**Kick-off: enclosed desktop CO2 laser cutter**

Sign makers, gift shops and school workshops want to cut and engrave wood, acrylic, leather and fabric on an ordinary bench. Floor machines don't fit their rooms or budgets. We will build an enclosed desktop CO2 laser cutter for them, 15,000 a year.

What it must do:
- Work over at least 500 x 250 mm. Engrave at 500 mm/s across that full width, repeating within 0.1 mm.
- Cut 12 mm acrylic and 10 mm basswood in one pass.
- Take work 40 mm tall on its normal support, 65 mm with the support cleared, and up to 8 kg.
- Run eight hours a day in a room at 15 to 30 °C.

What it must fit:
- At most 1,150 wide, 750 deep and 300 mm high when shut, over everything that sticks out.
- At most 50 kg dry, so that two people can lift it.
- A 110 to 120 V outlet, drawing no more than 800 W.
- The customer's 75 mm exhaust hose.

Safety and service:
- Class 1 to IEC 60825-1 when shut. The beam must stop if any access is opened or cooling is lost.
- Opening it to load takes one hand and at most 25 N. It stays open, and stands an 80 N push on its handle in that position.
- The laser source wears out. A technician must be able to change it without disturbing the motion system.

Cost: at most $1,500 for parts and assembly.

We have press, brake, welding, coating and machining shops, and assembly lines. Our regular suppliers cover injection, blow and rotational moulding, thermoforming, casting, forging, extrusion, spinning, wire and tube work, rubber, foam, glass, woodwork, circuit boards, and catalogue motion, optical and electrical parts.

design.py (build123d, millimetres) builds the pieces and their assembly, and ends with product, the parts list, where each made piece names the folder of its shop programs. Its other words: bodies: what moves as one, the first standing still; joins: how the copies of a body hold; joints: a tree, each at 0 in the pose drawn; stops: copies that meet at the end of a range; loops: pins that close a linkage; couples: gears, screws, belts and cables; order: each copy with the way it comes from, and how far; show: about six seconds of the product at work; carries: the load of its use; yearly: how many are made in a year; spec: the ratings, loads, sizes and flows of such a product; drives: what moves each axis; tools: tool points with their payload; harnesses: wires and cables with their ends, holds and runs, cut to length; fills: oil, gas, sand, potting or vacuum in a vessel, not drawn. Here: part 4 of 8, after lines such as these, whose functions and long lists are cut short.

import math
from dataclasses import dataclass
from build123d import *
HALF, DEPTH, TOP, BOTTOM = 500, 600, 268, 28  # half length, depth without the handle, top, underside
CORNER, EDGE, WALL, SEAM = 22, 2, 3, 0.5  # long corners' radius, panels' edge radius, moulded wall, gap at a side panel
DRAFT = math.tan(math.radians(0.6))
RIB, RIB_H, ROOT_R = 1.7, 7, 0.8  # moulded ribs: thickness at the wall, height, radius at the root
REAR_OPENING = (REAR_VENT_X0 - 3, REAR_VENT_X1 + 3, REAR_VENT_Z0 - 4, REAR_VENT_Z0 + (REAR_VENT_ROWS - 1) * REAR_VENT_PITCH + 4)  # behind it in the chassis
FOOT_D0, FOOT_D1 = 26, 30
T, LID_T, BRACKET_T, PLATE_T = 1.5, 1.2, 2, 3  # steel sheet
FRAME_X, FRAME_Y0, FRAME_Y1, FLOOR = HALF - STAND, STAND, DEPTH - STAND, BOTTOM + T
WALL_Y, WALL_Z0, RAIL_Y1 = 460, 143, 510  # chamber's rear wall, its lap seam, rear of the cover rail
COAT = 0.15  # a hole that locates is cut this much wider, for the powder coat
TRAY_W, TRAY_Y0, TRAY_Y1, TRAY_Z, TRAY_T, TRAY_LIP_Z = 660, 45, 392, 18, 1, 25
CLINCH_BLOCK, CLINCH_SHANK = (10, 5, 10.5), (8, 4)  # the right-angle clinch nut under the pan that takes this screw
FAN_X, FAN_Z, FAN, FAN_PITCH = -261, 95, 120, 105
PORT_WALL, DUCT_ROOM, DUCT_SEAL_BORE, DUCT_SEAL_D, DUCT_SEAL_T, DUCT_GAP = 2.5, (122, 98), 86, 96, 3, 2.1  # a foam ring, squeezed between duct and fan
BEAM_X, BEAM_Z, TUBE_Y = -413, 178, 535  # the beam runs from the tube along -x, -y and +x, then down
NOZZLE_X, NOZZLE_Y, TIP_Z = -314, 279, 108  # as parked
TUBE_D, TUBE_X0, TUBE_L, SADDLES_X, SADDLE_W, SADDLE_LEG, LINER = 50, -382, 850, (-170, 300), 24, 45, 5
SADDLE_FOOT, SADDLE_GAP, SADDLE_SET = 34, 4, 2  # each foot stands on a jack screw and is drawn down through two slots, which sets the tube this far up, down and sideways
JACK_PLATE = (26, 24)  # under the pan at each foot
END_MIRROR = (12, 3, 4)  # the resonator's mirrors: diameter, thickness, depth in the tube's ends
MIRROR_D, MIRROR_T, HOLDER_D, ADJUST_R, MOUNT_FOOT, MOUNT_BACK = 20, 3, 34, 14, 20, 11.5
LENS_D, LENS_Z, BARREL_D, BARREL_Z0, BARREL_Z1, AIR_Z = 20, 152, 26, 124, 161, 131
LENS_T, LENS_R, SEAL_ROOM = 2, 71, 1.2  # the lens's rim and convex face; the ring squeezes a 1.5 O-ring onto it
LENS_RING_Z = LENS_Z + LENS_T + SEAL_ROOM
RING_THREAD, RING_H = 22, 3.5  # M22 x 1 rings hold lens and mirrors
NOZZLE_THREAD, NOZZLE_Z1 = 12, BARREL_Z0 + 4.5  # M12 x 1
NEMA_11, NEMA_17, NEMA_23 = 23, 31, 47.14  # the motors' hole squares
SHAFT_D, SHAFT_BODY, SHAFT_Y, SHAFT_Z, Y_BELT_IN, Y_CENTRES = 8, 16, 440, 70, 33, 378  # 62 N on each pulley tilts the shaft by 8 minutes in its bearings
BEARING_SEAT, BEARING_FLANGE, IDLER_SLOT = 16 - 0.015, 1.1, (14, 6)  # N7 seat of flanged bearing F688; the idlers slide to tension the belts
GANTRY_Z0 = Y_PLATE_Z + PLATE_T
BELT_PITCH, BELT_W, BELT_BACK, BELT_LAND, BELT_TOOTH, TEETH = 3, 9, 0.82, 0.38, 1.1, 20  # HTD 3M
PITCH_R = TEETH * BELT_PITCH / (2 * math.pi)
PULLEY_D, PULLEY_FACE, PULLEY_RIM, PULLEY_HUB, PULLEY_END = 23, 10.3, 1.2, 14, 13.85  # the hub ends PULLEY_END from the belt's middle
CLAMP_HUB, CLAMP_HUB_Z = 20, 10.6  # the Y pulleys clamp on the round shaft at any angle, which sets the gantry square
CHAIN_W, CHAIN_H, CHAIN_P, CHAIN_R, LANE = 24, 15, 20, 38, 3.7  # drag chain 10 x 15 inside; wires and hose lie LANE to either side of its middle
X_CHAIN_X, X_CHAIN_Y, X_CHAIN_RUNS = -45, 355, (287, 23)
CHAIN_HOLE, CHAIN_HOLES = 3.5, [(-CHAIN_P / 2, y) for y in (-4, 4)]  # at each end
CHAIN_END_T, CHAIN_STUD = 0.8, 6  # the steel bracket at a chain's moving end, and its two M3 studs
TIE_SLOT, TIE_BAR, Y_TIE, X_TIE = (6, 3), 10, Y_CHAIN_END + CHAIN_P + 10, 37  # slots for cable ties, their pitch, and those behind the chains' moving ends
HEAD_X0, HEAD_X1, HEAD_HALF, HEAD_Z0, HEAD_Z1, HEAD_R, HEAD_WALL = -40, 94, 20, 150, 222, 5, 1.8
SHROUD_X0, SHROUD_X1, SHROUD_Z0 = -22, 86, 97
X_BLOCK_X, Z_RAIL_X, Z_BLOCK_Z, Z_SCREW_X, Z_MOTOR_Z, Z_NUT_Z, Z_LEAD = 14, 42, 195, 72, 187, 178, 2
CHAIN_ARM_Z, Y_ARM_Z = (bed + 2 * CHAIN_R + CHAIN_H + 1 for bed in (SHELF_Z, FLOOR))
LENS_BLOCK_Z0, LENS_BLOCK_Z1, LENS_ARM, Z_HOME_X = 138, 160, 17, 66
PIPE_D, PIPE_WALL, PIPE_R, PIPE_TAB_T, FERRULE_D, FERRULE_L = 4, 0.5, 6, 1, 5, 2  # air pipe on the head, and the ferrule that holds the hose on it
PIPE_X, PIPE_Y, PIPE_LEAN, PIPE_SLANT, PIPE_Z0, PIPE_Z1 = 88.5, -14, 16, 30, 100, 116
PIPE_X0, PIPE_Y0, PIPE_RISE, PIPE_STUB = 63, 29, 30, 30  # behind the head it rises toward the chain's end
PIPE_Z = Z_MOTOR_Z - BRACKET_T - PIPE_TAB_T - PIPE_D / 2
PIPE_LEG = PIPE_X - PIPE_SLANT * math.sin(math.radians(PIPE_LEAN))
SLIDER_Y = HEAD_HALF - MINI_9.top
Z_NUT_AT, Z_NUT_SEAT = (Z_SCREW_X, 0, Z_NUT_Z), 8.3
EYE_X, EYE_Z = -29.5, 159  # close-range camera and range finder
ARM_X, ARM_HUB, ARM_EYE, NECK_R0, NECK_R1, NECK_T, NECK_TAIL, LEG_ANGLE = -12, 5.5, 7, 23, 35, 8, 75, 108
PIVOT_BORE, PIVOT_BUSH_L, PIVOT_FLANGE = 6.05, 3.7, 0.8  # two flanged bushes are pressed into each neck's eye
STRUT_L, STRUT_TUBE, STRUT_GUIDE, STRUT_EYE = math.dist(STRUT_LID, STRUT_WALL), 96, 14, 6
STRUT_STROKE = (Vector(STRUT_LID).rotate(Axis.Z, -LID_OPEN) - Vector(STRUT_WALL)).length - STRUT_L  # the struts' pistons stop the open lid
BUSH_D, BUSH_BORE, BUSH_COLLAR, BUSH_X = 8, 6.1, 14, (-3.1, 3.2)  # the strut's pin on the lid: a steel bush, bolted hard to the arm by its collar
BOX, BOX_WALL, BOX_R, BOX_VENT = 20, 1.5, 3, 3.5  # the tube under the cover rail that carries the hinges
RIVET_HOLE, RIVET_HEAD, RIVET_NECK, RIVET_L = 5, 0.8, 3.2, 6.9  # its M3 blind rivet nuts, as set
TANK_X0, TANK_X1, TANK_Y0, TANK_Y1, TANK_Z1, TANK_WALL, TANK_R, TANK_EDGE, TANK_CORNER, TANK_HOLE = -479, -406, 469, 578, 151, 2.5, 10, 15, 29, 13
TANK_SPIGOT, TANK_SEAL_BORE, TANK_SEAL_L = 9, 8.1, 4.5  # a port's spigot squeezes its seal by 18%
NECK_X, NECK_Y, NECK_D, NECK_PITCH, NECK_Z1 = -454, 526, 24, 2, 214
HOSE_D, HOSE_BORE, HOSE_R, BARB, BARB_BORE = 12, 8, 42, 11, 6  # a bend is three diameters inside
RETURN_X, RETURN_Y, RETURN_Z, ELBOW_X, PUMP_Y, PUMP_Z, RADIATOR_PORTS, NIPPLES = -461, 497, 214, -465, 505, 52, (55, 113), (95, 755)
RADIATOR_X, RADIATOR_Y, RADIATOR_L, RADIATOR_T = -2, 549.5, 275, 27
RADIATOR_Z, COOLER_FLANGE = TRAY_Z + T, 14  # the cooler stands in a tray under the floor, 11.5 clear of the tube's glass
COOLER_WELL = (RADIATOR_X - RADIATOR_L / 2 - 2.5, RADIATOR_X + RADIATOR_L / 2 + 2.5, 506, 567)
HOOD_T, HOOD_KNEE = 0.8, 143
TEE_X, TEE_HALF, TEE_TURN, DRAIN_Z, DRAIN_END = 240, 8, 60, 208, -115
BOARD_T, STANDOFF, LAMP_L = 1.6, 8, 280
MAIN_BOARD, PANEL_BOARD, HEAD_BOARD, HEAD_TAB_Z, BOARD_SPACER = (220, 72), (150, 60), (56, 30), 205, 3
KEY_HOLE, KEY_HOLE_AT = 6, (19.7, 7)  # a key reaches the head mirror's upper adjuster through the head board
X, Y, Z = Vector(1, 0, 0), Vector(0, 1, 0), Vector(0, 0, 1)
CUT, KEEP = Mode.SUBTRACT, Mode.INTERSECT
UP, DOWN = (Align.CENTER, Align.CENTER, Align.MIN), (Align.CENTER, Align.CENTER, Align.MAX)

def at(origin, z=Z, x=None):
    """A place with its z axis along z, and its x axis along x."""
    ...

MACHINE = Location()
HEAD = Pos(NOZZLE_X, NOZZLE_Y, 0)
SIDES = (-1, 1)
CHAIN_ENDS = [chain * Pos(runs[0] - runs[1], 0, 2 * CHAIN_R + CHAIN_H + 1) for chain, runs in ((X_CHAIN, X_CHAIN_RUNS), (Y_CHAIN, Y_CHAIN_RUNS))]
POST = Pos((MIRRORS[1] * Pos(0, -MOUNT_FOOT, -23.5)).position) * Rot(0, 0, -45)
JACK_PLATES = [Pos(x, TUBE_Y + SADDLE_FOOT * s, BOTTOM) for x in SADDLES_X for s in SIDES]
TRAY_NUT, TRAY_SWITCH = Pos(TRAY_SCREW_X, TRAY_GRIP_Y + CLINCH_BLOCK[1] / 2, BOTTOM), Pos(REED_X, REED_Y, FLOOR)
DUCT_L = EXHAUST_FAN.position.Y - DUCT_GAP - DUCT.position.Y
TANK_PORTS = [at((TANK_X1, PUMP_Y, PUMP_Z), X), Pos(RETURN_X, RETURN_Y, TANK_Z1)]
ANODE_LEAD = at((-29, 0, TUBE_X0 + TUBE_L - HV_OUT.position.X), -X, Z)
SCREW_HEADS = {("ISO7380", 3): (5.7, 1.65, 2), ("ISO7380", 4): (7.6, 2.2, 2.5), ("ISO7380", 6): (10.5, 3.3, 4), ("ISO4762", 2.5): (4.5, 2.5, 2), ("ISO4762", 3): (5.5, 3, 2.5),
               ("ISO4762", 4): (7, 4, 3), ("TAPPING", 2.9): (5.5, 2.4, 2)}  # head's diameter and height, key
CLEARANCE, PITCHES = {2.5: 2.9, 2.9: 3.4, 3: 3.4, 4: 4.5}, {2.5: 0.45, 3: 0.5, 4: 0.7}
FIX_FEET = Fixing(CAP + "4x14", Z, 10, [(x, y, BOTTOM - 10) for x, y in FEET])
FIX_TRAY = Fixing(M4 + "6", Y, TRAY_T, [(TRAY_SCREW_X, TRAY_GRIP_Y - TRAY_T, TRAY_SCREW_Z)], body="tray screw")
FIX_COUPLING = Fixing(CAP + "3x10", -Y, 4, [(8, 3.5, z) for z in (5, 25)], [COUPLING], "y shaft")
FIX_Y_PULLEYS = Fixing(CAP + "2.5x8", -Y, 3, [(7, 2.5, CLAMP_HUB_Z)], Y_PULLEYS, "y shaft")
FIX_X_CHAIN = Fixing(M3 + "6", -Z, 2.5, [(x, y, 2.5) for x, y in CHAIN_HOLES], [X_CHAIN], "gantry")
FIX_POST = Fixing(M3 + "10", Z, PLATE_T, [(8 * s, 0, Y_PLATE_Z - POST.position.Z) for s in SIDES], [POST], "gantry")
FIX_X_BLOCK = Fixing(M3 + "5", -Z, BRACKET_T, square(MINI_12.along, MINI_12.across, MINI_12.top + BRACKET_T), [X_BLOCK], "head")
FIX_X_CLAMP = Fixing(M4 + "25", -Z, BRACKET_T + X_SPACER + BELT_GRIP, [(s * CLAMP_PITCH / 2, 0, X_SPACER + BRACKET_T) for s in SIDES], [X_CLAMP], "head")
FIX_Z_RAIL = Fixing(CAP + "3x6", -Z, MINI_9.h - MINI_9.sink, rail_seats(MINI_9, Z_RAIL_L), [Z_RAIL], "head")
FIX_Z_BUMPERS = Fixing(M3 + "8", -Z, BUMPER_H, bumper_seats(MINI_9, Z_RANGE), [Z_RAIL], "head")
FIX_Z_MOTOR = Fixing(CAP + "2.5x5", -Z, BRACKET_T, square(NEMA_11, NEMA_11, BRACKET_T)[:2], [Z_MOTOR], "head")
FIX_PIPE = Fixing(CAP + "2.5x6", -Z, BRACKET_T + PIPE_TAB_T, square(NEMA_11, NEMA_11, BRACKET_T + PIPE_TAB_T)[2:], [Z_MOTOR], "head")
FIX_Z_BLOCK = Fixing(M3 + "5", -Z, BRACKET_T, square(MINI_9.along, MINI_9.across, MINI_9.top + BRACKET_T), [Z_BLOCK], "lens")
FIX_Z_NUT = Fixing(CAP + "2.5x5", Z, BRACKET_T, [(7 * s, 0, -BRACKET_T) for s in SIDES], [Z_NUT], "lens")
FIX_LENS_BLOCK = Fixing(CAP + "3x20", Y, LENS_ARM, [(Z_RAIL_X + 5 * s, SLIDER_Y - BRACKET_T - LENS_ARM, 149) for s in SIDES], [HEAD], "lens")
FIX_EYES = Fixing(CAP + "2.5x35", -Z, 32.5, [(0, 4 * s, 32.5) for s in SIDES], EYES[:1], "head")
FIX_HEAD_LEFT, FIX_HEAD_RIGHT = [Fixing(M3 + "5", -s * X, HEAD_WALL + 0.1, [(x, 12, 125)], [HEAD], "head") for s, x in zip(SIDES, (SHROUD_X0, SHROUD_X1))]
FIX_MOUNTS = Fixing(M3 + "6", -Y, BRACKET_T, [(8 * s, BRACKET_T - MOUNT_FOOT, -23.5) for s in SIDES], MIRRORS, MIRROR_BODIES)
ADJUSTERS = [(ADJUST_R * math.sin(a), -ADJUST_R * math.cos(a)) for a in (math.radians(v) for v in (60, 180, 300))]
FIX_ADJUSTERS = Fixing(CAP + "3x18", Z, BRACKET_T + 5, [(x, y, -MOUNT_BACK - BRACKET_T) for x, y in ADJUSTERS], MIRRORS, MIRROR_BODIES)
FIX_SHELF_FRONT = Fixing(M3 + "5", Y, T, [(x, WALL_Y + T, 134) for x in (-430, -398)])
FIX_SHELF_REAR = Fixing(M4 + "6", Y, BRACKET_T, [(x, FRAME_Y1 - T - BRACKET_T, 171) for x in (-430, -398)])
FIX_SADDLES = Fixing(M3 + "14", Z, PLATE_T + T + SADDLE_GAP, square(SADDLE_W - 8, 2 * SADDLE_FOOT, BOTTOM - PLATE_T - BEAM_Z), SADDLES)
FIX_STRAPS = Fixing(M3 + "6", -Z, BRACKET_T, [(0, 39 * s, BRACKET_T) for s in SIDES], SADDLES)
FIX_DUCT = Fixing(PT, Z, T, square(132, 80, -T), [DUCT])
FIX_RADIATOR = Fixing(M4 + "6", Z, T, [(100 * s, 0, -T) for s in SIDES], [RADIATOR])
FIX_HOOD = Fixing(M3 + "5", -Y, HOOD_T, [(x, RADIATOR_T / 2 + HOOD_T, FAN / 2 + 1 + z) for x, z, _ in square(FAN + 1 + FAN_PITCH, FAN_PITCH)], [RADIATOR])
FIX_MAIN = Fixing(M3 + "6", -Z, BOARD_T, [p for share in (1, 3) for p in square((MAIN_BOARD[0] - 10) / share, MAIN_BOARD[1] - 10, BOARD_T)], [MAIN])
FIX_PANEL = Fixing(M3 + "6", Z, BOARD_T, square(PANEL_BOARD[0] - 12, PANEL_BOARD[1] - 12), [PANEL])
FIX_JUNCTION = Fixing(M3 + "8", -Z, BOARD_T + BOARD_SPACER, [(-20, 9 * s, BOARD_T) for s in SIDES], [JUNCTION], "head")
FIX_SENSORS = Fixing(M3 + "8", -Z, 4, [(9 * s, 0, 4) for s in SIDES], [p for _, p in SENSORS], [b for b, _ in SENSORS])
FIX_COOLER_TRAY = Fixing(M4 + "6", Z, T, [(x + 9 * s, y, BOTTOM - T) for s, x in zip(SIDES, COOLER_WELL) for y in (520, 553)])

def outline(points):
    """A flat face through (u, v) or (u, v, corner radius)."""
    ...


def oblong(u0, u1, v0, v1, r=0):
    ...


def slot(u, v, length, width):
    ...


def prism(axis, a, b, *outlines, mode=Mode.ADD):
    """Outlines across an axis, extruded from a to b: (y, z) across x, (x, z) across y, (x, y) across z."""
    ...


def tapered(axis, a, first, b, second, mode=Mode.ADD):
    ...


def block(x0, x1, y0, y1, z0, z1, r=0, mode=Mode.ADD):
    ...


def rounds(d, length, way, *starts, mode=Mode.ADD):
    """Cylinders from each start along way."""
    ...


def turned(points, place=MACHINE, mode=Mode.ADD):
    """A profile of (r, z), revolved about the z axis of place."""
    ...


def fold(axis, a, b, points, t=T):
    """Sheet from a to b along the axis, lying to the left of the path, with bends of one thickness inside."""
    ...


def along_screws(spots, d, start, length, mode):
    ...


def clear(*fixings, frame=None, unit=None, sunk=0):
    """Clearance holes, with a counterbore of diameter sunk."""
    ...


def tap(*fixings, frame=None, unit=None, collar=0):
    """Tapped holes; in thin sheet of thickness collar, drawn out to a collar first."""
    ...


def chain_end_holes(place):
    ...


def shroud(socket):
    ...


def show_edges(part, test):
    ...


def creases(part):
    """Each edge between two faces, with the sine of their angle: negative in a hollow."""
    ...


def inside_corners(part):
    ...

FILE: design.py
# ================================================================ head
def make_head_plate():
    t, y0, y1, gap = BRACKET_T, HEAD_HALF, HEAD_HALF + BRACKET_T, HEAD_WALL + 0.1
    riser, lane = 11, X_CHAIN_Y - NOZZLE_Y
    left, right, arm, shelf, tab = SHROUD_X0 + gap, SHROUD_X1 - gap, CHAIN_ARM_Z - t, Z_MOTOR_Z - 2 * t, HEAD_TAB_Z - 2 * t
    with BuildPart() as plate:
        prism("y", y0, y1, [(left + 2 * t, SHROUD_Z0), (right - 2 * t, SHROUD_Z0), (right - 2 * t, shelf), (Z_RAIL_X + 11, shelf),
                            (Z_RAIL_X + 11, HEAD_Z1 - 4, 2), (Z_RAIL_X - 10, HEAD_Z1 - 4, 2), (Z_RAIL_X - 10, arm), (riser, arm), (riser, HEAD_TAB_Z + 1, 2), (-14, HEAD_TAB_Z + 1, 2), (-14, tab),
                            (HEAD_X0 + 3, tab), (HEAD_X0 + 3, HEAD_Z0, 2), (left + 2 * t, HEAD_Z0)])
        fold("z", 115, 135, [(right, 6), (right, y1), (left, y1), (left, 6)], t)  # lugs for the cover
        fold("x", Z_SCREW_X - 16, right - 2 * t, [(y1, shelf - 5), (y1, Z_MOTOR_Z), (0, Z_MOTOR_Z)], t)  # shelf for the focus motor
        block(Z_SCREW_X - 16, Z_SCREW_X + 16, -16, 16, Z_MOTOR_Z - t, Z_MOTOR_Z)
        fold("x", riser, Z_RAIL_X - 13, [(lane + CHAIN_W / 2, CHAIN_ARM_Z + t), (y0, CHAIN_ARM_Z + t), (y0, arm - 5)], t)  # arm over the X chain's moving end
        block(riser + 5, X_TIE + 7, lane - 6, lane + 6, CHAIN_ARM_Z, CHAIN_ARM_Z + t, 2)  # tongue that wires and hose are tied to
        prism("z", CHAIN_ARM_Z, CHAIN_ARM_Z + t, slot(X_TIE, lane, *TIE_SLOT), mode=CUT)
        chain_end_holes(HEAD.inverse() * CHAIN_ENDS[0])
        fold("x", HEAD_X0 + 6, -18, [(y1, tab - 5), (y1, HEAD_TAB_Z), (-14, HEAD_TAB_Z)], t)  # tab for the head board
        rounds(22.1 + COAT, t, -Z, (Z_SCREW_X, 0, Z_MOTOR_Z), mode=CUT)
        clear(FIX_X_BLOCK, FIX_X_CLAMP, FIX_Z_MOTOR, FIX_PIPE, frame=HEAD)
        tap(FIX_Z_RAIL, FIX_Z_BUMPERS, FIX_EYES, FIX_HEAD_LEFT, FIX_HEAD_RIGHT, FIX_JUNCTION, frame=HEAD, collar=t)
        tap(FIX_MOUNTS, FIX_SENSORS, frame=HEAD, unit=2, collar=t)
    return plate.part


def head_face(inset, drop):
    x0, x1, s0, s1, z0, z1 = HEAD_X0 + inset, HEAD_X1 - inset, SHROUD_X0 + inset, SHROUD_X1 - inset, HEAD_Z0 + inset - 2, HEAD_Z1 - inset
    return [(s0, SHROUD_Z0 + drop), (s1, SHROUD_Z0 + drop), (s1, z0), (x1, z0), (x1, z1), (x0, z1), (x0, z0), (s0, z0)]


def make_head_cover(drilled=True):
    w, lean = HEAD_WALL, 2 * HEAD_HALF * DRAFT
    with BuildPart() as cover:
        tapered("y", HEAD_HALF, head_face(0, 0), -HEAD_HALF, head_face(lean, lean))
        fillet([e for e in cover.faces().sort_by(Axis.Y)[0].edges().filter_by(Axis.Z) if e.center().Z > HEAD_Z0], HEAD_R)
        with BuildPart(mode=CUT) as room:
            tapered("y", HEAD_HALF, head_face(w, -1), w - HEAD_HALF, head_face(w + lean, -1))
            fillet([e for e in room.faces().sort_by(Axis.Y)[0].edges().filter_by(Axis.Z) if e.center().Z > HEAD_Z0], HEAD_R - w)
            fillet([e for e, sine in creases(room).items() if e.center().Y < HEAD_HALF - 0.01 and e.center().Z > SHROUD_Z0 and abs(sine) > 0.5], ROOT_R)
        fillet(inside_corners(cover), ROOT_R)
        prism("x", HEAD_X0 - 1, HEAD_X0 + 4, [(HEAD_HALF, BEAM_Z - 7.4), (HEAD_HALF, BEAM_Z + 7.4), (-7, BEAM_Z + 7, 6.5), (-7, BEAM_Z - 7, 6.5)], mode=CUT)  # the beam's way
        prism("z", HEAD_Z0 - 3, HEAD_Z0 + 1, [(EYE_X - 6.4, HEAD_HALF), (EYE_X - 6, -14, 3), (EYE_X + 6, -14, 3), (EYE_X + 6.4, HEAD_HALF)], mode=CUT)  # the cameras' view
        if drilled:
            along_screws(FIX_HEAD_LEFT.local + FIX_HEAD_RIGHT.local, CLEARANCE[3], -1, 4, CUT)
    return cover.part


def make_focus_slider():
    t, x0, x1, x2, knee = BRACKET_T, Z_RAIL_X - 11, Z_RAIL_X + 11, Z_SCREW_X + 8, Z_NUT_Z - 2 * BRACKET_T
    with BuildPart() as slider:
        prism("y", SLIDER_Y - t, SLIDER_Y, [(x0, LENS_BLOCK_Z0, 2), (x1, LENS_BLOCK_Z0, 2), (x1, LENS_BLOCK_Z1, 2), (x2, LENS_BLOCK_Z1, 2), (x2, knee),
                                            (x1, knee, 2), (x1, Z_BLOCK_Z + 10, 2), (x0, Z_BLOCK_Z + 10, 2)])
        fold("x", Z_SCREW_X - 10, x2, [(SLIDER_Y, knee - 5), (SLIDER_Y, Z_NUT_Z), (-9, Z_NUT_Z)], t)
        block(x2, Z_SCREW_X + 11, -9, 4, Z_NUT_Z - t, Z_NUT_Z)  # the nut's seat ends short of the head plate's lug
        rounds(Z_NUT_SEAT, t, -Z, Z_NUT_AT, mode=CUT)
        clear(FIX_Z_BLOCK, FIX_Z_NUT, frame=HEAD)
        tap(FIX_LENS_BLOCK, collar=t)
    return slider.part


LENS_BLOCK_R, LENS_BLOCK_BACK, LENS_BLOCK_END = BARREL_D / 2 + 3.5, SLIDER_Y - BRACKET_T, Z_RAIL_X + 10
LENS_BLOCK_PLAN = [(-LENS_BLOCK_R, -LENS_BLOCK_R, 12), (11, -LENS_BLOCK_R, 5), (20, LENS_BLOCK_BACK - LENS_ARM, 8), (LENS_BLOCK_END, LENS_BLOCK_BACK - LENS_ARM, 1),
                   (LENS_BLOCK_END, LENS_BLOCK_BACK, 1), (21, LENS_BLOCK_BACK, 8), (11, LENS_BLOCK_R, 5), (-LENS_BLOCK_R, LENS_BLOCK_R, 12)]
BARREL_SET = (0, -LENS_BLOCK_R, 145)  # the set screw that holds the barrel


def make_lens_block():
    with BuildPart() as holder:
        prism("z", LENS_BLOCK_Z0, LENS_BLOCK_Z1, LENS_BLOCK_PLAN)
        rounds(BARREL_D, 30, Z, (0, 0, LENS_BLOCK_Z0), mode=CUT)
        rounds(3, 5, Y, BARREL_SET, mode=CUT)
        clear(FIX_LENS_BLOCK)
    return holder.part


BARREL_R, BARREL_BORE, AIR_FLAT = BARREL_D / 2 - 0.02, 16, 9.5
BARREL_SHANK = [(BARREL_R - 0.5, BARREL_Z1), (BARREL_R, BARREL_Z1 - 0.5), (BARREL_R, LENS_BLOCK_Z0), (BARREL_R + 1, LENS_BLOCK_Z0), (BARREL_R + 1, BARREL_Z0 + 2)]
BARREL_NOSE = (BARREL_R - 1, BARREL_Z0)
BARREL_SEATS = [(RING_THREAD / 2, BARREL_Z1), (RING_THREAD / 2, LENS_RING_Z), (LENS_D / 2 + 0.1, LENS_RING_Z), (LENS_D / 2 + 0.1, LENS_Z), (BARREL_BORE / 2, LENS_Z)]


def make_lens_barrel():
    with BuildPart() as barrel:
        turned(BARREL_SEATS[::-1] + BARREL_SHANK + [BARREL_NOSE, (NOZZLE_THREAD / 2, BARREL_Z0), (NOZZLE_THREAD / 2, NOZZLE_Z1), (BARREL_BORE / 2, NOZZLE_Z1)])
        rounds(5, 8, X, (7, 0, AIR_Z), mode=CUT)  # M5 air port
        rounds(AIR_FLAT, 2, X, (BARREL_R, 0, AIR_Z), mode=CUT)
    return barrel.part


PIPE_INLET = Pos(PIPE_X0, PIPE_Y0, PIPE_Z) * Rot(PIPE_RISE, 0, 0) * at((0, PIPE_STUB, 0), Y, X)
PIPE_CORNERS = [tuple(PIPE_INLET.position), (PIPE_X0, PIPE_Y0, PIPE_Z), (PIPE_X, PIPE_Y0, PIPE_Z), (PIPE_X, PIPE_Y, PIPE_Z),
                (PIPE_LEG, PIPE_Y, PIPE_Z - PIPE_SLANT * math.cos(math.radians(PIPE_LEAN))), (PIPE_LEG, PIPE_Y, PIPE_Z0 + PIPE_R)]


def make_air_pipe():
    turn, mouth = PIPE_Z0 + PIPE_R, PIPE_LEG - 2 * PIPE_R
    with BuildPart() as pipe:  # leads the air to the foot of the head, from where a soft hose arches over to the lens barrel
        with BuildLine() as path:
            FilletPolyline(*PIPE_CORNERS, radius=PIPE_R)
            ThreePointArc(PIPE_CORNERS[-1], (PIPE_LEG - PIPE_R, PIPE_Y, PIPE_Z0), (mouth, PIPE_Y, turn))
            Line((mouth, PIPE_Y, turn), (mouth, PIPE_Y, PIPE_Z1))
        with BuildSketch(Plane(PIPE_INLET)):
            Circle(PIPE_D / 2)
            Circle(PIPE_D / 2 - PIPE_WALL, mode=CUT)
        sweep(path=path.wire())
    return pipe.part


def make_ferrule():
    with BuildPart() as ferrule:
        turned([(PIPE_D / 2 + 0.02, -FERRULE_L), (FERRULE_D / 2, -FERRULE_L), (PIPE_D / 2 + 0.15, 0), (PIPE_D / 2 + 0.02, 0)])
    return ferrule.part


def make_pipe_tab():
    z0, z1 = PIPE_Z + PIPE_D / 2, Z_MOTOR_Z - BRACKET_T
    with BuildPart() as tab:  # soldered to the air pipe; its slots slide under two of the focus motor's screws
        block(Z_SCREW_X + 8, PIPE_X + PIPE_D / 2, -16, 16, z0, z1, 1)
        prism("z", z0, z1, *[slot(Z_SCREW_X + NEMA_11 / 2 - 3, s * NEMA_11 / 2, 6 + CLEARANCE[2.5], CLEARANCE[2.5]) for s in SIDES], mode=CUT)
    return tab.part


DRILL_POINT = math.tan(math.radians(31))
NOZZLE_CONE = [(2.2, TIP_Z), (8, BARREL_Z0 - 3), (8, BARREL_Z0)]
NOZZLE_BORES = [(8, BARREL_Z0 - 5), (5, TIP_Z + 5), (2.5, TIP_Z)]  # drills, each to the height at which its point begins
NOZZLE_NECK = (NOZZLE_THREAD / 2 - 0.7, 1.8)  # the thread's relief: radius and width


def make_nozzle():
    neck, relief = NOZZLE_NECK
    spigot = [(neck, BARREL_Z0), (neck, BARREL_Z0 + relief), (NOZZLE_THREAD / 2, BARREL_Z0 + relief), (NOZZLE_THREAD / 2, NOZZLE_Z1), (NOZZLE_BORES[0][0] / 2, NOZZLE_Z1)]
    steps = [p for (d, z), (next_d, _) in zip(NOZZLE_BORES, NOZZLE_BORES[1:]) for p in ((d / 2, z), (next_d / 2, z - (d - next_d) / 2 * DRILL_POINT))]
    with BuildPart() as nozzle:
        turned(NOZZLE_CONE + spigot + steps + [(NOZZLE_BORES[-1][0] / 2, TIP_Z)])
    return nozzle.part


RING_BORE, RING_SLOT = 16, (1.5, 1)


def make_optic_ring():
    with BuildPart() as ring:
        turned(oblong(RING_BORE / 2, RING_THREAD / 2, 0, RING_H))
        block(-RING_THREAD, RING_THREAD, -RING_SLOT[0] / 2, RING_SLOT[0] / 2, RING_H - RING_SLOT[1], RING_H, mode=CUT)  # for the key
    return ring.part


# ================================================================ mirror mounts and tube seats
HOLDER_BACK, HOLDER_FRONT = -MIRROR_T - RING_H, 1.5
HOLDER_SEATS = [(RING_THREAD / 2, HOLDER_BACK), (RING_THREAD / 2, 0.5 - MIRROR_T), (MIRROR_D / 2 + 0.1, 0.5 - MIRROR_T), (MIRROR_D / 2 + 0.1, 0), (8.5, 0)]
HOLDER_MOUTH = [(10, HOLDER_FRONT), (8.5, 0)]


def make_mirror_holder():
    with BuildPart() as holder:
        turned(HOLDER_SEATS + HOLDER_MOUTH[:1] + [(HOLDER_D / 2, HOLDER_FRONT), (HOLDER_D / 2, HOLDER_BACK)])
        rounds(3, 10, Z, *[(x, y, HOLDER_BACK) for x, y in ADJUSTERS], mode=CUT)
    return holder.part


def make_mirror_bracket():
    r = HOLDER_D / 2
    with BuildPart() as bracket:
        fold("x", -r, r, [(r + 1, -MOUNT_BACK), (-MOUNT_FOOT, -MOUNT_BACK), (-MOUNT_FOOT, -28)], BRACKET_T)
        prism("y", -MOUNT_FOOT, 0, *[[(s * r, -20), (s * r, -28), (s * 12, -28)] for s in SIDES], mode=CUT)
        rounds(14, BRACKET_T, -Z, (0, 0, -MOUNT_BACK), mode=CUT)
        clear(FIX_MOUNTS, FIX_ADJUSTERS)
    return bracket.part


POST_D, POST_L = 23, POST.position.Z - GANTRY_Z0


def make_mirror_post():
    with BuildPart() as post:
        Cylinder(POST_D / 2, POST_L, align=DOWN)
        chamfer(post.edges().filter_by(GeomType.CIRCLE), 0.5)
        tap(FIX_POST)
        tap(FIX_MOUNTS, frame=POST, unit=1)
    return post.part


SHELF_X0, SHELF_X1, SHELF_TOP = -440, -388, BEAM_Z - MOUNT_FOOT


def make_mirror_shelf():
    t, y0, y1 = BRACKET_T, WALL_Y + 2 * T, FRAME_Y1 - T
    with BuildPart() as shelf:  # carries the first mirror and holds the tank down
        fold("x", SHELF_X0, SHELF_X1, [(y0 + t, 126), (y0 + t, SHELF_TOP - t), (y1, SHELF_TOP - t), (y1, 179)], t)
        clear(FIX_SHELF_REAR)
        tap(FIX_SHELF_FRONT, collar=t)
        tap(FIX_MOUNTS, frame=MACHINE, unit=0, collar=t)
    return shelf.part


CRADLE = TUBE_D / 2 + 0.8 * LINER  # the strap seats on the saddle with the liner squeezed by a fifth (10 to 30% on tubes of 49 to 51), so that no screw can crack the glass
CRADLE_FLAT = CRADLE * math.tan(math.radians(22.5))


def saddle_path():
    """Foot, leg, shoulder and cradle, and the same back down the other side."""
    foot, leg = FLOOR + SADDLE_GAP - BEAM_Z, SADDLE_LEG + PLATE_T
    half = [(26, foot), (leg, foot), (leg, 0), (CRADLE + 2, 0), (CRADLE, -CRADLE_FLAT), (CRADLE_FLAT, -CRADLE)]
    return half + [(-y, z) for y, z in half[::-1]]


def make_tube_saddle():
    with BuildPart() as saddle:
        fold("x", -SADDLE_W / 2, SADDLE_W / 2, saddle_path(), PLATE_T)
        tap(FIX_SADDLES, FIX_STRAPS)
    return saddle.part


def make_jack_plate():
    length, width = JACK_PLATE
    with BuildPart() as plate:  # carries the jack's thrust to the two locking screws, so that the pan is pressed and not bent
        block(-length / 2, length / 2, -width / 2, width / 2, -PLATE_T, 0, 3)
        prism("z", -PLATE_T, 0, slot(0, 0, CLEARANCE[4], CLEARANCE[4] + 2 * SADDLE_SET), mode=CUT)
        clear(FIX_SADDLES, frame=JACK_PLATES[0], unit=0)
    return plate.part


def make_tube_strap():
    half = [(CRADLE_FLAT, CRADLE), (CRADLE, CRADLE_FLAT), (CRADLE + 2, 0), (SADDLE_LEG, 0)]
    with BuildPart() as strap:
        fold("x", -SADDLE_W / 2, SADDLE_W / 2, [(-y, z) for y, z in half[::-1]] + half, BRACKET_T)
        clear(FIX_STRAPS)
    return strap.part


def make_tube_liner():
    with BuildPart() as liner:
        turned(oblong(TUBE_D / 2, TUBE_D / 2 + LINER, -SADDLE_W / 2, SADDLE_W / 2))
    return liner.part


# ================================================================ cooling and exhaust
def make_exhaust_duct():
    (wide, high), w, lean = (v / 2 for v in DUCT_ROOM), 2, DUCT_L * DRAFT

    def plan(out, r):
        return oblong(-wide - out, wide + out, -high - out, high + out, r)

    def lug(x, y, z):
        """A screw boss that blends into the wall."""
        out, r, wall = math.copysign(1, x), 3 - z * DRAFT, wide + w - z * DRAFT - 0.05
        side = [(wall - 1, r + 2), (wall, r + 2), (wall, r, 1), (abs(x) + r, r, r - 0.3)]
        return [(out * p[0], y + s * p[1], *p[2:]) for s in SIDES for p in side[::-s]]

    with BuildPart() as duct:  # gathers the fumes behind the grille; with the fan out, a hand and brush go in through its mouth
        tapered("z", 0, plan(w, 6), DUCT_L, plan(w - lean, 6))
        tapered("z", 0, plan(0, 4), DUCT_L - w, plan(-lean, 4), CUT)
        fillet(show_edges(duct, lambda p: abs(p.Z - DUCT_L + w) < 0.01), ROOT_R)
        fillet(show_edges(duct, lambda p: p.Z > DUCT_L - 0.01), w)
        rounds(DUCT_SEAL_BORE, w, -Z, (0, 0, DUCT_L), mode=CUT)
        for x, y, _ in (p.position for p in FIX_DUCT.local):
            tapered("z", 0, lug(x, y, 0), 11, lug(x, y, 11))
            turned([(0, 0), (1.2, 0), (1.1, 9, 0.4), (0, 9)], Pos(x, y, 0), CUT)
    return duct.part


def make_duct_seal():
    with BuildPart() as seal:
        turned(oblong(DUCT_SEAL_BORE / 2, DUCT_SEAL_D / 2, 0, DUCT_SEAL_T))
    return seal.part


def make_radiator_hood():
    t, (x0, x1, _, top), root = HOOD_T, REAR_OPENING, HOOD_KNEE - 3
    front, back = RADIATOR_Y + RADIATOR_T / 2, FRAME_Y1 - T - SEAM
    with BuildPart() as hood:  # leads the warm air straight to the rear vent, so that the fans can't draw it in again; its roof leans away from the tube
        fold("z", FLOOR + T, root, [(x0 - t, back), (x0 - t, front), (x1 + t, front), (x1 + t, back)], t)
        fold("x", x0 + 2 * t, x1 - 2 * t, [(back - t, top + t), (front, HOOD_KNEE), (front, root - 5)], t)
        for x in (x0 - t, x1):
            prism("x", x, x + t, [(front + 2 * t, root), (back, root), (back, top - 3, 0.5), (back - 3, top - 3, 0.5), (front + 2 * t, HOOD_KNEE + 3)])
        prism("y", front, front + t, oblong(RADIATOR_X - FAN - 10, RADIATOR_X + FAN + 10, RADIATOR_Z + 3, FLOOR + 10, 3))
        prism("y", front, front + t, oblong(RADIATOR_X - FAN, RADIATOR_X + FAN, RADIATOR_Z + 14, RADIATOR_Z + FAN - 12, 4), mode=CUT)
        clear(FIX_HOOD, frame=MACHINE)
    return hood.part

def make_cooler_tray():
    (x0, x1, y0, y1), under = COOLER_WELL, BOTTOM - T
    with BuildPart() as tray:  # open in front, where more air comes in
        fold("y", y0, y1, [(x0 - COOLER_FLANGE, under), (x0 - T, under), (x0 - T, TRAY_Z), (x1 + T, TRAY_Z), (x1 + T, under), (x1 + COOLER_FLANGE, under)])
        clear(FIX_COOLER_TRAY, FIX_RADIATOR, frame=MACHINE)
    return tray.part


def tank_form(inset, neck_top):
    with BuildPart() as form:  # well rounded where the parison is stretched furthest
        block(TANK_X0 + inset, TANK_X1 - inset, TANK_Y0 + inset, TANK_Y1 - inset, FLOOR + inset, TANK_Z1 - inset)
        fillet(form.edges().filter_by(Axis.Z).group_by(Axis.X)[-1], TANK_CORNER - inset)
        fillet([e for e in form.edges().filter_by(Axis.Z, reverse=True) if e.center().X > TANK_X0 + TANK_R], TANK_EDGE - inset)
        fillet(form.faces().sort_by(Axis.X)[0].edges(), TANK_R - inset)
        r, root, top = NECK_D / 2 - inset, inset + 0.4, TANK_Z1 - inset
        turned([(0, top - 1), (r + root, top - 1), (r + root, top), (r, top, root), (r, neck_top), (0, neck_top)], Pos(NECK_X, NECK_Y, 0))
    return form.part


def make_tank():
    outside, room = tank_form(0, NECK_Z1), tank_form(TANK_WALL, NECK_Z1)
    with BuildPart() as tank:
        add(outside)
        add(room, mode=CUT)
        for p in TANK_PORTS:
            turned(oblong(0, TANK_HOLE / 2, -4, 0), p, CUT)
    return tank.part


TANK_PAD_PLAN, TANK_PAD_T = oblong(SHELF_X0, TANK_X1 - 9, TANK_Y0 + 12, TUBE_Y + 7, 2), 7  # squeezed to 5 on the tank
TANK_PAD_Z = SHELF_TOP - BRACKET_T - TANK_PAD_T


def make_tank_pad():
    with BuildPart() as pad:
        prism("z", TANK_PAD_Z, TANK_PAD_Z + TANK_PAD_T, TANK_PAD_PLAN)
    return pad.part


# ================================================================ boards
def board(size, fixing, *key_holes):
    with BuildPart() as bare:
        block(-size[0] / 2, size[0] / 2, -size[1] / 2, size[1] / 2, 0, BOARD_T, 2)
        rounds(3.2, BOARD_T, Z, *[(p.position.X, p.position.Y, 0) for p in fixing.local], mode=CUT)
        for x, y in key_holes:
            rounds(KEY_HOLE, BOARD_T, Z, (x, y, 0), mode=CUT)
    return bare.part


def make_main_board():
    return board(MAIN_BOARD, FIX_MAIN)


def make_head_board():
    return board(HEAD_BOARD, FIX_JUNCTION, KEY_HOLE_AT)


def make_panel_board():
    return board(PANEL_BOARD, FIX_PANEL)


# ================================================================ bought: fastenings
def hexagon(across, z0, z1, mode=Mode.ADD):
    r = across / math.sqrt(3)
    prism("z", z0, z1, [(r * math.cos(k * math.pi / 3), r * math.sin(k * math.pi / 3)) for k in range(6)], mode=mode)


def make_screw(name):
    standard, size = name.split()
    d, length = (float(v) for v in size.lstrip("M").split("x"))
    head, high, key = SCREW_HEADS[standard, d]
    tip = (d / 2 - 0.1 * d, 0.1 * d) if standard != "TAPPING" else (0.3, 0.8 * d)
    crown = {"ISO7380": [(head / 2, 0.15 * high), (0.38 * head, 0.72 * high), (0.22 * head, high)], "ISO4762": [(head / 2, 0.92 * high), (0.46 * head, high)],
             "TAPPING": [(head / 2, 0.58 * high), (0.33 * head, high)]}[standard]
    with BuildPart() as screw:
        turned([(0, -length), (tip[0], -length), (d / 2, tip[1] - length), (d / 2, 0), (head / 2, 0), *crown, (0, high)])
        hexagon(key, 0.4 * high, high, CUT)
    return screw.part


def make_shoulder_screw(shoulder):  # ISO 7379, 6 with M5
    with BuildPart() as screw:
        turned([(0, -shoulder - 9.5), (2.5, -shoulder - 9.5), (2.5, -shoulder), (3, -shoulder), (3, 0), (5, 0), (5, 4.5), (0, 4.5)])
        hexagon(3, 2, 4.5, CUT)
    return screw.part


def make_set_screw(length):
    with BuildPart() as screw:
        turned([(0, -length), (1, -length), (1.5, 0.5 - length), (1.5, 0), (0, 0)])
        hexagon(1.5, -1.5, 0, CUT)
    return screw.part


def make_nut(d, across, high):
    with BuildPart() as nut:
        hexagon(across, 0, high)
        rounds(d, high, Z, (0, 0, 0), mode=CUT)
    return nut.part


def make_stiff_nut(d, across, flats, high):  # ISO 7040
    with BuildPart() as nut:
        hexagon(across, 0, flats)
        turned([(0, flats), (across / 2 - 0.25, flats), (across / 2 - 0.25, high, 0.6), (0, high)])
        rounds(d, high, Z, (0, 0, 0), mode=CUT)
    return nut.part


def make_flange_nut():  # DIN 6923, M5; without the teeth under its flange
    with BuildPart() as nut:
        hexagon(8, 0, 5)
        turned([(0, 0), (5.9, 0), (5.9, 1), (3.9, 1.9), (0, 1.9)])
        rounds(5, 5, Z, (0, 0, 0), mode=CUT)
    return nut.part


def make_rivet_nut():
    r, fold_z = RIVET_HOLE / 2, -BOX_WALL - 1.2
    with BuildPart() as nut:
        turned([(1.85, RIVET_HEAD), (4, RIVET_HEAD), (4, 0), (r, 0), (r, -BOX_WALL), (3.4, -BOX_WALL, 0.4), (3.4, fold_z, 0.4), (r, fold_z), (r, -RIVET_L), (1.5, -RIVET_L),
                (1.5, -RIVET_NECK), (1.85, -RIVET_NECK)])
    return nut.part


def make_clinch_nut():
    with BuildPart() as nut:
        Box(*CLINCH_BLOCK, align=DOWN)
        Box(*[side + 0.04 for side in CLINCH_SHANK], T, align=UP)
        tap(FIX_TRAY, frame=TRAY_NUT)
    return nut.part


def make_pivot_bush():
    bore, seat = PIVOT_BORE / 2, ARM_EYE / 2 + 0.03
    with BuildPart() as bush:
        turned([(bore, -PIVOT_BUSH_L), (seat - 0.2, -PIVOT_BUSH_L), (seat, 0.4 - PIVOT_BUSH_L), (seat, 0), (ARM_HUB, 0), (ARM_HUB, PIVOT_FLANGE), (bore, PIVOT_FLANGE)])
    return bush.part


def make_sleeve(bore, outside, length, z0=0):
    """Spacers, washers, rings, studs and discs."""
    with BuildPart() as sleeve:
        turned(oblong(bore / 2, outside / 2, z0, z0 + length))
    return sleeve.part


def make_o_ring():
    with BuildPart() as ring:
        Torus(9.25, 0.75)
    return ring.part


def make_mirror_spring():
    wire, outside, coils, fitted = 0.6, 5, 5.5, MOUNT_BACK + HOLDER_BACK
    with BuildPart() as spring:  # 13 N as fitted, solid at 3.3; its end coils are drawn at the others' pitch
        with BuildLine() as coil:
            Helix(fitted / coils, fitted, (outside - wire) / 2)
        with BuildSketch(Plane(origin=coil.line @ 0, z_dir=coil.line % 0)):
            Circle(wire / 2)
        sweep(path=coil.wire(), is_frenet=True)
        block(-outside, outside, -outside, outside, 0, fitted, mode=KEEP)
    return spring.part


def make_foot():
    with BuildPart() as foot:
        turned([(5, 0), (FOOT_D0 / 2, 0, 2), (FOOT_D1 / 2, BOTTOM), (2.25, BOTTOM), (2.25, BOTTOM - FIX_FEET.grip), (5, BOTTOM - FIX_FEET.grip)])
    return foot.part


# ================================================================ bought: guides and drives
def rail_section(g, play):
    w, n, h = g.w / 2 + play, g.w / 2 - 1 + play, g.h
    half = [(w, -play), (w, h * 0.45), (n, h * 0.58), (n, h * 0.68), (w, h * 0.8), (w, h + play)]
    return half + [(-y, z) for y, z in half[::-1]]


def make_rail(g, length, fixing):
    with BuildPart() as rail:
        prism("x", -length / 2, length / 2, rail_section(g, 0))
        clear(fixing, sunk=6)
    return rail.part


def make_carriage(g, fixing):
    with BuildPart() as carriage:
        block(-0.35 * g.block_l, 0.35 * g.block_l, -g.block_w / 2, g.block_w / 2, g.gap, g.top)
        block(-g.block_l / 2, g.block_l / 2, 0.4 - g.block_w / 2, g.block_w / 2 - 0.4, g.gap, g.top - 0.5)  # end caps
        prism("x", -g.block_l, g.block_l, rail_section(g, 0.1), mode=CUT)
        along_screws(fixing.local, 3, fixing.grip, 3.5, CUT)
    return carriage.part


def make_stepper(side, length, pilot, shaft, fixing, *more, socket=None):
    c, h = side * 0.1, side / 2
    with BuildPart() as motor:
        for z0, z1, cut in ((-8, 0, c), (9 - length, -8, 1.5 * c), (-length, 9 - length, c)):  # front cap, stator, rear cap
            prism("z", z0, z1, [(h, h - cut), (h - cut, h), (cut - h, h), (-h, h - cut), (-h, cut - h), (cut - h, -h), (h - cut, -h), (h, cut - h)]) if fixing.way == -Z else block(-h, h, -h, h, z0, z1, 4)
        rounds(pilot, 1.6, Z, (0, 0, 0))
        rounds(shaft + 0.2, 10, -Z, (0, 0, 1.6), mode=CUT)
        if socket:
            shroud(socket)
        if fixing.way == -Z:
            tap(fixing, *more)
        else:  # through holes in the flange, with room for the heads behind it
            clear(fixing)
            prism("z", -length, -fixing.grip, *[oblong(p.position.X * 1.1 - 7, p.position.X * 1.1 + 7, p.position.Y * 1.1 - 7, p.position.Y * 1.1 + 7, 4) for p in fixing.local], mode=CUT)
    return motor.part


def make_motor_shaft(d, length, flat=0):
    with BuildPart() as shaft:
        rounds(d, length + 8, Z, (0, 0, -8))
        if flat:
            block(-d, 0.5 - d / 2, -d, d, length - flat, length, mode=CUT)
    return shaft.part


def make_lead_nut():
    with BuildPart() as nut:
        turned([(2.5, -7), (4, -7), (4, 0), (9.5, 0), (9.5, 3), (2.5, 3)])
        tap(FIX_Z_NUT)
    return nut.part


def toothed_wheel():
    face = PULLEY_FACE / 2
    rounds(2 * (PITCH_R - BELT_LAND), PULLEY_FACE, Z, (0, 0, -face))
    turns = [2 * math.pi * (k + 0.5) / TEETH for k in range(TEETH)]
    rounds(2, PULLEY_FACE, Z, *[((PITCH_R - 0.65) * math.cos(a), (PITCH_R - 0.65) * math.sin(a), -face) for a in turns], mode=CUT)
    rounds(PULLEY_D, PULLEY_RIM, Z, (0, 0, face), (0, 0, -face - PULLEY_RIM))


SET_Z = PULLEY_END - 3.75


def make_x_pulley():
    with BuildPart() as pulley:
        toothed_wheel()
        rounds(PULLEY_HUB, PULLEY_END, Z, (0, 0, 0))
        rounds(5, 40, Z, (0, 0, -20), mode=CUT)
        rounds(3, 10, X, (0, 0, SET_Z), mode=CUT)
    return pulley.part


def make_y_pulley():
    root = PULLEY_FACE / 2 + PULLEY_RIM
    with BuildPart() as pulley:
        toothed_wheel()
        rounds(CLAMP_HUB, PULLEY_END - root, Z, (0, 0, root))
        rounds(SHAFT_D, 40, Z, (0, 0, -20), mode=CUT)
        block(0, CLAMP_HUB, -0.5, 0.5, root, PULLEY_END, mode=CUT)  # the slits that free the hub's jaw
        block(-SHAFT_D / 4, CLAMP_HUB, 0, CLAMP_HUB, root, root + 0.8, mode=CUT)
        clear(FIX_Y_PULLEYS, sunk=4.8)
        tap(FIX_Y_PULLEYS)
    return pulley.part


def make_bearing_ring():
    with BuildPart() as ring:
        turned([(5.5, 0), (9, 0), (9, BEARING_FLANGE), (8, BEARING_FLANGE), (8, 5), (5.5, 5)])
    return ring.part


def make_idler():
    with BuildPart() as idler:
        toothed_wheel()
        rounds(8.1, 40, Z, (0, 0, -20), mode=CUT)
    return idler.part


def make_idler_axle(reach):
    """The inner race, on a stud that is screwed home reach from the belt's middle."""
    face = PULLEY_FACE / 2 + PULLEY_RIM + 0.1
    with BuildPart() as axle:
        turned([(0, -reach - 12), (2.5, -reach - 12), (2.5, -reach), (6, -reach), (6, -face), (4, -face), (4, face), (5.5, face), (5.5, face + 3), (0, face + 3)])
        hexagon(4, face - 1, face + 3, CUT)
    return axle.part


def make_belt(centres):
    def point(s, h):  # s along the pitch line from the top of the first pulley, h outside it
        r, half = PITCH_R + h, math.pi * PITCH_R
        lap, s = divmod(s, centres + half)
        a = max(s - centres, 0) / PITCH_R
        x, y = min(s, centres) + r * math.sin(a), r * math.cos(a)
        return (centres - x, -y) if lap else (x, y)

    tooth = [(-0.8, 0), (-0.45, BELT_TOOTH), (0.45, BELT_TOOTH), (0.8, 0)]
    count = round(2 * centres / BELT_PITCH) + TEETH
    inside = [(*point((k + 0.5) * BELT_PITCH + u, -BELT_LAND - deep), 0) for k in range(count) for u, deep in tooth]
    back = outline(slot(centres / 2, 0, centres + 2 * (PITCH_R + BELT_BACK), 2 * (PITCH_R + BELT_BACK))).outer_wire()
    with BuildPart() as belt:
        extrude(Pos(0, 0, -BELT_W / 2) * Face(back, [Wire.make_polygon(inside)]), amount=BELT_W, dir=Z)
    return belt.part


def make_coupling():
    with BuildPart() as coupling:
        turned([(SHAFT_D / 2, 0), (12.5, 0), (12.5, 10), (10.5, 10), (10.5, 20), (12.5, 20), (12.5, 30), (SHAFT_D / 2, 30)])
        prism("y", -0.5, 0.5, oblong(0, 13, 0, 10.5), oblong(0, 13, 19.5, 30), mode=CUT)  # the hubs' slits
        clear(FIX_COUPLING, sunk=5.8)
        tap(FIX_COUPLING)
    return coupling.part


def make_drag_chain(runs, radius):
    """The fixed end lies at the origin; the lower run goes to +x, and the upper one comes back to the moving end."""
    lower, upper = runs
    mid, end, p = CHAIN_H / 2 + radius, lower - upper, CHAIN_P

    def band(high):
        r0, r1 = radius - high / 2, radius + high / 2
        return [(-p, mid - r1), (lower + r1, mid - r1, r1), (lower + r1, mid + r1, r1), (end - p, mid + r1), (end - p, mid + r0), (lower + r0, mid + r0, r0), (lower + r0, mid - r0, r0), (-p, mid - r0)]

    with BuildPart() as chain:
        prism("y", -CHAIN_W / 2, CHAIN_W / 2, band(CHAIN_H))
        prism("y", -7.5, 7.5, band(10), mode=CUT)
        windows = [oblong(lower - p * k - 15.5, lower - p * k - 4.5, z, z + CHAIN_H) for run, z in ((lower, 0), (upper, 2 * radius)) for k in range(int(run // p))]
        prism("y", -7.5, 7.5, oblong(-p, -1, 5, CHAIN_H), *windows, mode=CUT)
        with Locations(*[Pos(lower, 0, mid) * Rot(0, 45 * k - 67.5, 0) * Pos(radius, 0, 0) for k in range(4)]):
            Box(1.5 * CHAIN_H, 15, 0.45 * p, mode=CUT)
        joints = [Pos(lower - p * (k + 0.5), 0, z) for run, z in ((lower, CHAIN_H / 2), (upper, mid + radius)) for k in range(int(run // p))]
        joints += [Pos(lower, 0, mid) * Rot(0, 45 * k + 22.5, 0) * Pos(0, 0, radius) for k in range(4)]
        with Locations(*[j * at((0, s * CHAIN_W / 2, 0), s * Y, X) for j in joints for s in SIDES]):
            Cylinder(2.5, 1, align=DOWN, mode=CUT)  # the links' pins
        with Locations(*[j * Pos(0, 0, s * CHAIN_H / 2) for j in joints for s in SIDES]):
            Box(1, CHAIN_W, 7, mode=CUT)  # and the gaps between their cheeks
        clear(FIX_X_CHAIN)
    return chain.part


def make_chain_end():
    out, low = CHAIN_W / 2 + 0.3 + CHAIN_END_T, 1 - CHAIN_H
    with BuildPart() as bracket:
        fold("x", -CHAIN_P, 0, [(out, low), (out, 0), (-out, 0), (-out, low)], CHAIN_END_T)
        rounds(3, CHAIN_STUD, Z, *[(x, y, 0) for x, y in CHAIN_HOLES])
    return bracket.part


def strut_eye(z, pin):
    rounds(pin + 6, STRUT_EYE, X, (-STRUT_EYE / 2, 0, z))
    rounds(pin + 0.1, STRUT_EYE, X, (-STRUT_EYE / 2, 0, z), mode=CUT)


def make_strut_tube():
    guide = STRUT_TUBE - STRUT_GUIDE
    groove = [(7.5, guide + 3), (6.8, guide + 4.5, 1), (7.5, guide + 6)]  # rolled into the rod's guide
    with BuildPart() as tube:
        turned([(0, 4), (2.9, 4), (2.9, 12), (7.5, 12, 2.5), *groove, (7.5, STRUT_TUBE, 1.5), (3.05, STRUT_TUBE), (3.05, guide), (6.5, guide), (6.5, 16), (0, 16)])
        strut_eye(0, BUSH_D)
    return tube.part


def make_strut_rod():
    piston = STRUT_TUBE - STRUT_GUIDE - STRUT_STROKE
    with BuildPart() as rod:
        turned([(0, piston - 7), (6.45, piston - 7), (6.45, piston), (3, piston), (3, STRUT_L - 10), (2.5, STRUT_L - 10), (2.5, STRUT_L - 4), (0, STRUT_L - 4)])
        strut_eye(STRUT_L, 6)
    return rod.part


# ================================================================ bought: laser, cooling and air
def ridge(start, way):
    """At a nipple's tip: it stretches the hose by an eighth, and the clip sits behind it."""
    turned([(BARB_BORE / 2, BARB - 3), (HOSE_BORE / 2 + 0.5, BARB - 3), (HOSE_BORE / 2, BARB), (BARB_BORE / 2, BARB)], at(start, way))


def barb(start, way):
    rounds(HOSE_BORE, BARB, way, start)
    ridge(start, way)
    rounds(BARB_BORE, BARB + 4, way, Vector(start) - way * 4, mode=CUT)


def make_tube_glass():
    """Gas reservoir, water jacket and discharge bore, one inside the other."""
    r, a, b, rise = TUBE_D / 2, 28, TUBE_L - 28, RETURN_Z - BEAM_Z
    with BuildPart() as glass:
        turned([(4.5, a), (11, a), (11, a + 14, 4), (r, a + 28, 10), (r, b - 28, 10), (11, b - 14, 4), (11, b), (4.5, b)])
        turned(oblong(12, r - 2, a + 34, b - 34, 4), mode=CUT)
        rounds(HOSE_BORE, rise - 7, Y, (0, 11, NIPPLES[0]))
        rounds(HOSE_BORE, 18 + BARB, -Z, (0, rise, NIPPLES[0] + 4 - 0.5))
        rounds(HOSE_BORE, 18 + BARB, -Y, (0, -11, NIPPLES[1]))
        ridge((0, rise, NIPPLES[0] - 14.5), -Z)
        ridge((0, -29, NIPPLES[1]), -Y)
        with BuildLine() as spiral:  # the gas returns to the anode through it
            Helix(14, 70, r - 5.5, (0, 0, b - 160))
        with BuildSketch(Plane(origin=spiral.line @ 0, z_dir=spiral.line % 0)):
            Circle(2.5)
        sweep(path=spiral.wire(), is_frenet=True)
        rounds(6, r - 13.5, X, *[(11, 0, (spiral.line @ k).Z) for k in (0, 1)])
        turned(oblong(6, 10.5, NIPPLES[0] - 14, NIPPLES[1] + 14), mode=CUT)
        rounds(BARB_BORE, rise - 6, Y, (0, 8, NIPPLES[0]), mode=CUT)
        rounds(BARB_BORE - 0.2, 40, -Z, (0, rise, NIPPLES[0]), mode=CUT)
        rounds(BARB_BORE, 40, -Y, (0, -8, NIPPLES[1]), mode=CUT)
    return glass.part


def make_tube_end():
    d, thick, sunk = END_MIRROR
    with BuildPart() as end:  # a mirror mount, whose sleeve is the electrode
        turned([(d / 2 + 0.05, sunk + thick), (d / 2 + 0.05, 0), (13, 0), (13, 11), (10, 11), (10, 14), (13, 14), (13, 28), (4.4, 28), (4.4, 55), (3.9, 55), (3.9, sunk + thick)])
        rounds(2, 5, X, (-13, 0, ANODE_LEAD.position.Z), mode=CUT)  # terminal
    return end.part


def make_output_cap():
    with BuildPart() as cap:
        turned([(7, 0), (7, -2), (15, -2, 1.5), (15, 10), (13, 10), (13, 0)])
    return cap.part


def make_tube_boot():
    with BuildPart() as boot:
        turned([(0, -5), (19, -5, 4), (19, 40, 2), (13, 40), (13, 0), (0, 0)])
        turned([(0, -12), (6, -12), (4, 0), (0, 0)], ANODE_LEAD)
    return boot.part


def make_lens():
    r = RING_BORE / 2
    with BuildPart() as lens:  # plano-convex, with a flat rim for the seal
        with BuildSketch(Plane.XZ):
            with BuildLine():
                crown = (0, LENS_T + LENS_R - math.sqrt(LENS_R ** 2 - r ** 2))
                Polyline(crown, (0, 0), (LENS_D / 2, 0), (LENS_D / 2, LENS_T), (r, LENS_T))
                RadiusArc(crown, (r, LENS_T), LENS_R)
            make_face()
        revolve()
    return lens.part


def make_hose(points):
    with BuildPart() as hose:
        with BuildLine() as path:
            FilletPolyline(*points, radius=HOSE_R) if len(points) > 2 else Line(*points)
        with BuildSketch(Plane(origin=points[0], z_dir=Vector(points[1]) - Vector(points[0]))):
            Circle(HOSE_D / 2)
            Circle(HOSE_BORE / 2, mode=CUT)
        sweep(path=path.wire())
    return hose.part


def make_tank_port():
    r, bore, tip = TANK_SPIGOT / 2, BARB_BORE / 2, -TANK_SEAL_L - 3.5
    with BuildPart() as port:  # its inner barb springs out behind the seal
        turned([(bore, tip), (r - 0.7, tip), (r + 0.5, -TANK_SEAL_L), (r, -TANK_SEAL_L), (r, 1), (6.5, 1), (6.5, 2), (HOSE_BORE / 2, 2), (HOSE_BORE / 2, 2 + BARB), (bore, 2 + BARB)])
        ridge((0, 0, 2), Z)
    return port.part


def make_tank_seal():
    r, bore = TANK_HOLE / 2, TANK_SEAL_BORE / 2
    with BuildPart() as seal:
        turned([(bore, 1), (bore, -TANK_SEAL_L), (r - 0.3, -TANK_SEAL_L), (r + 0.6, -TANK_WALL), (r, -TANK_WALL), (r, 0), (r + 1.5, 0), (r + 1.5, 1, 0.4)])
    return seal.part


def make_hose_fitting(*ways):
    with BuildPart() as fitting:
        block(-5, 5, -5, 5, -5, 5, 2)
        for way in ways:
            rounds(HOSE_BORE + 1.5, TEE_HALF, way, (0, 0, 0))
        for way in ways:
            barb(way * TEE_HALF, way)
        block(-4, 4, -4, 4, -4, 4, 1, CUT)
    return fitting.part


def make_drain_plug():
    with BuildPart() as plug:
        hexagon(HOSE_D, 0, 14)
        rounds(HOSE_BORE, BARB, -Z, (0, 0, 0))
        ridge((0, 0, 0), -Z)
    return plug.part
